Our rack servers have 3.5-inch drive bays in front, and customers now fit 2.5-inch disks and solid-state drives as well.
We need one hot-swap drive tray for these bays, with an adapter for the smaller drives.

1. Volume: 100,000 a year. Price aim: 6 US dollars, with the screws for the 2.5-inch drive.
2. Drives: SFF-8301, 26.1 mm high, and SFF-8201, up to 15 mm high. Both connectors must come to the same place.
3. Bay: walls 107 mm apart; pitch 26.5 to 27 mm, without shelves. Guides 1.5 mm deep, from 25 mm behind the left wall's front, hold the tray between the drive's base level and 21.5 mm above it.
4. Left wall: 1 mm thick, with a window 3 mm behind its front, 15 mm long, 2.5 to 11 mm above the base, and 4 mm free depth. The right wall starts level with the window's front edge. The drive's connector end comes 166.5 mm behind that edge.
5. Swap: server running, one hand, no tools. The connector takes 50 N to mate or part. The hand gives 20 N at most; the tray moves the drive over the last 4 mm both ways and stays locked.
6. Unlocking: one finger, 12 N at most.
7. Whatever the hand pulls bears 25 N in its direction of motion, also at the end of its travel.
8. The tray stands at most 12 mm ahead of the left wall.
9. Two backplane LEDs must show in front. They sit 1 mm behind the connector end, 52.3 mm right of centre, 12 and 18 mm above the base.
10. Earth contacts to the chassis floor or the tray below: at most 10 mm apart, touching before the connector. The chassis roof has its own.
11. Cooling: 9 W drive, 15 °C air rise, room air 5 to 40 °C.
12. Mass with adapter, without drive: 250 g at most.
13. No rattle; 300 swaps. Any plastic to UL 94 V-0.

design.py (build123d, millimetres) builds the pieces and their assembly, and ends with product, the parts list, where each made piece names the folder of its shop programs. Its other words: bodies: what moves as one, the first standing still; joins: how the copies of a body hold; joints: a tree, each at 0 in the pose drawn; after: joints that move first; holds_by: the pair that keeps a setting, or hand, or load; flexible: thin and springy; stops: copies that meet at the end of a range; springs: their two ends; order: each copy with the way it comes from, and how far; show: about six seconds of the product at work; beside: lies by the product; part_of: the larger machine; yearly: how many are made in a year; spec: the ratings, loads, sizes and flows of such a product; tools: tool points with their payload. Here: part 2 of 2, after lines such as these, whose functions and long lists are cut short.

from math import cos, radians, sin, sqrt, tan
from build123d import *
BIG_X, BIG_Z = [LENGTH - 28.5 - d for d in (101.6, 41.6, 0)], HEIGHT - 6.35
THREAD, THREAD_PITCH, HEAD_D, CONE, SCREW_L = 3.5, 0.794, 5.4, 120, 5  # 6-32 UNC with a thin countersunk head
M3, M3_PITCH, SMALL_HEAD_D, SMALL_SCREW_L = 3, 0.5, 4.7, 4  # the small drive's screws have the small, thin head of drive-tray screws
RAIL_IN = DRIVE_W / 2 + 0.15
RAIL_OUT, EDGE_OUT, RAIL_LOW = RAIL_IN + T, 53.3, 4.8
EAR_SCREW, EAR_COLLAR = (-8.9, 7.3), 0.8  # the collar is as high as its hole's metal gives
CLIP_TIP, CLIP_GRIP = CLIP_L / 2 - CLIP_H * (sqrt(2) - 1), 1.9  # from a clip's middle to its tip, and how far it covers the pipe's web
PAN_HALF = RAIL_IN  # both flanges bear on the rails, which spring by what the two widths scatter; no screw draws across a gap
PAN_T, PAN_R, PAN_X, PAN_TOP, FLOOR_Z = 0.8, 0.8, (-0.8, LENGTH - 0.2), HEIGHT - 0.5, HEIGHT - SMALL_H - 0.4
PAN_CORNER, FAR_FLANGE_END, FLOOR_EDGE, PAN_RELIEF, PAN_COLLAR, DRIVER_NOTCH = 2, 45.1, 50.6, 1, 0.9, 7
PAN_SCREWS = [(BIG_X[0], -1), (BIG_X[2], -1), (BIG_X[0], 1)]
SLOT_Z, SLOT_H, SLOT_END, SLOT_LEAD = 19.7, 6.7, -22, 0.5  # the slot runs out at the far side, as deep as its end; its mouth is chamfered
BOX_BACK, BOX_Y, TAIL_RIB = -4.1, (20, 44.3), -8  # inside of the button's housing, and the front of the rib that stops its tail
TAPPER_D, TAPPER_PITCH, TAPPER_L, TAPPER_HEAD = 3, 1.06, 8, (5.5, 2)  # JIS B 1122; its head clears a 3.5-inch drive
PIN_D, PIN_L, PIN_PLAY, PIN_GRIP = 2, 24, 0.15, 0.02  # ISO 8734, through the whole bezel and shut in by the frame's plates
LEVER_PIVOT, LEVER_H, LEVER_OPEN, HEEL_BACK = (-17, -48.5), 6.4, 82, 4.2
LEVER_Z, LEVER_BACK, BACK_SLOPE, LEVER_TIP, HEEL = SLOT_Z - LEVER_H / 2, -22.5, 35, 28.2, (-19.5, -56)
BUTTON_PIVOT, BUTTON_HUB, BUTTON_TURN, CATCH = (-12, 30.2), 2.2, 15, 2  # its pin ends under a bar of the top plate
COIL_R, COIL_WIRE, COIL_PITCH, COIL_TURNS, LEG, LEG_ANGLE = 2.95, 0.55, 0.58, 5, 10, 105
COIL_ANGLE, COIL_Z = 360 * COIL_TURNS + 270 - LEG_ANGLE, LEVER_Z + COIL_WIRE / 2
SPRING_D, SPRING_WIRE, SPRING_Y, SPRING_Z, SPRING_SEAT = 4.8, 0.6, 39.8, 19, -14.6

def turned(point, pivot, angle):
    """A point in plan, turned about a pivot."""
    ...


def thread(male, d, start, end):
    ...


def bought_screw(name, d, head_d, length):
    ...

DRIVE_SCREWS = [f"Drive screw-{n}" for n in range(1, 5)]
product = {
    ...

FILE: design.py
    "pieces": {
        "Frame": {"folder": "frame", "material": "stainless steel 304", "finish": "stainless steel",
                  "threads": [thread(False, M3, *[[EAR_SCREW[0], -y, EAR_SCREW[1]] for y in (RAIL_OUT, RAIL_IN - EAR_COLLAR)])]},
        "Finger strip": {"folder": "finger_strip", "material": "stainless spring steel 301", "finish": "stainless steel", "flexible": True},
        "Pan": {"folder": "pan", "material": "galvanised steel DX51D", "finish": "zinc steel",
                "threads": [thread(False, THREAD, *[[x, side * y, BIG_Z] for y in (PAN_HALF, PAN_HALF - PAN_T - PAN_COLLAR)]) for x, side in PAN_SCREWS]},
        "Bezel": {"folder": "bezel", "material": "PC-ABS V0", "finish": "black plastic"},
        "Lever": {"folder": "lever", "material": "PC V0", "finish": "black plastic"},
        "Button": {"folder": "button", "material": "PC-ABS V0", "finish": "#6e2a3c plastic"},
        "Light pipe": {"folder": "light_pipe", "material": "PC V0", "finish": "clear"},
        "Lever spring": {"folder": "lever_spring", "material": "stainless spring steel 301", "finish": "stainless steel"},
        "Button spring": {"folder": "button_spring", "material": "stainless spring steel 301", "finish": "stainless steel"},
        "Pivot pin": {"bought": f"hardened dowel pin {PIN_D} x {PIN_L}, ISO 8734 C1", "material": "stainless steel 420", "finish": "stainless steel"},
        "Pan screw": bought_screw("6-32 x 5 countersunk screw, thin head, cross recess", THREAD, HEAD_D, SCREW_L),  # tighten to 0.5 Nm
        "Side screw": bought_screw("M3 x 5 countersunk screw, thin head, cross recess, nylon patch lock", M3, HEAD_D, SCREW_L),  # clamps plastic: tighten to 0.1 Nm
        "Drive screw": bought_screw("M3 x 4 countersunk drive-tray screw, small thin head 4.7, cross recess", M3, SMALL_HEAD_D, SMALL_SCREW_L),  # supplied loose
        "Bezel screw": {"bought": f"{TAPPER_D} x {TAPPER_L} pan head tapping screw, JIS B 1122", "material": "steel", "finish": "nickel",
                        "threads": [{"male": True, "d": TAPPER_D, "pitch": -TAPPER_PITCH, "from": [0, 0, 0], "to": [0, 0, -TAPPER_L]}]},
    },
    "beside": DRIVE_SCREWS,
    "bodies": {"frame": ["Frame-1"], "lever": ["Lever-1"], "button": ["Button-1"]},
    "joins": [["Finger strip-1", "Frame-1", "weld"],  # laser spots on the end pads, and on the spine behind each finger
              ["Pivot pin-1", "Bezel-1", "press"], ["Pivot pin-2", "Bezel-1", "press"]],
    "joints": [
        {"name": "button", "type": "hinge", "on": "frame", "moves": "button", "at": [*BUTTON_PIVOT, SLOT_Z], "axis": [0, 0, -1], "range": [0, BUTTON_TURN]},
        {"name": "lever", "type": "hinge", "on": "frame", "moves": "lever", "at": [*LEVER_PIVOT, SLOT_Z], "axis": [0, 0, 1], "range": [0, LEVER_OPEN],
         "after": {"button": BUTTON_TURN}, "holds_by": ["Button-1", "Lever-1"]},  # the button is pressed only until the barb has passed the hook
    ],
    "stops": [{"joint": "button", "at": at, "between": ["Button-1", "Bezel-1"]} for at in (0, BUTTON_TURN)]
    + [{"joint": "lever", "at": at, "between": ["Lever-1", "Bezel-1"]} for at in (0, LEVER_OPEN)],
    "springs": [
        {"copy": "Button spring-1", "from": ["frame", [BOX_BACK, SPRING_Y, SPRING_Z]], "to": ["button", [SPRING_SEAT, SPRING_Y, SPRING_Z]]},
        {"copy": "Lever spring-1", "from": ["frame", [LEVER_PIVOT[0] + COIL_R, LEVER_PIVOT[1] + LEG, COIL_Z]],
         "to": ["lever", [*turned((LEVER_PIVOT[0] + LEG, LEVER_PIVOT[1] + COIL_R), LEVER_PIVOT, LEG_ANGLE), COIL_Z + COIL_PITCH * COIL_ANGLE / 360]]},
    ],
    "order": [
        {"put": ["Frame-1"]},
        {"put": ["Finger strip-1"], "path": [[0, 0, -3], [-30, 0, 0]]},
        {"put": ["Light pipe-1"], "path": [[-CLIP_GRIP - 1, 0, 0], [0, 12, 0]]},
        {"group": "latch", "steps": [  # a fixture holds these three, and the spring's free leg, until the pins are in
            {"put": ["Lever-1"]},
            {"put": ["Lever spring-1"], "from": [0, 0, -1], "travel": 8},
            {"put": ["Button-1"], "from": [0, 0, 1], "travel": 10}]},
        {"group": "front", "steps": [
            {"put": ["Bezel-1"]},
            {"put": ["Button spring-1"], "from": [-1, 0, 0], "travel": 35},
            {"put": ["@latch"], "from": [-1, 0, 0], "travel": 35},
            {"put": ["Pivot pin-1", "Pivot pin-2"], "from": [0, 0, 1], "travel": 28}]},
        {"put": ["@front"], "from": [-1, 0, 0], "travel": 30},
        {"put": ["Bezel screw-1", "Bezel screw-2"], "from": [1, 0, 0], "travel": 12},
        {"put": ["Side screw-1"], "from": [0, -1, 0], "travel": 8},
        {"put": ["Pan-1"], "from": [0, 0, -1], "travel": 28},
        {"put": ["Pan screw-1", "Pan screw-2"], "from": [0, -1, 0], "travel": 8},
        {"put": ["Pan screw-3"], "from": [0, 1, 0], "travel": 8},
        {"put": DRIVE_SCREWS, "from": [0, 1, 0], "travel": 8},
    ],
    "show": [{"move": {"button": BUTTON_TURN}, "seconds": 0.6}, {"move": {"lever": 25}, "seconds": 0.4}, {"move": {"button": 0}, "seconds": 0.4},
             {"move": {"lever": LEVER_OPEN}, "seconds": 1.5}, {"move": {"lever": 16}, "seconds": 1.8}, {"move": {"button": BUTTON_TURN}, "seconds": 0.3},
             {"move": {"lever": 0}, "seconds": 0.6}, {"move": {"button": 0}, "seconds": 0.3}],
    "spec": {"size": [180, 110, 27], "grams": 200,
             "mates": [["Pan-1", "drive 2.5 bay"], ["Frame-1", "drive 3.5 bay"]],
             "swap": {"pull": [-1, 0, 0], "grip": "Lever-1", "release": "button", "tools": False},
             "air": {"in": [-1, 0, 0], "watts": 9, "rise": 15},
             "loads": [{"on": "Lever-1", "newtons": 60, "way": [1, 0, 0], "at": [HEEL[0], HEEL[1] + 1, SLOT_Z]}]},  # the bay's wall on the heel, as the connector mates
}
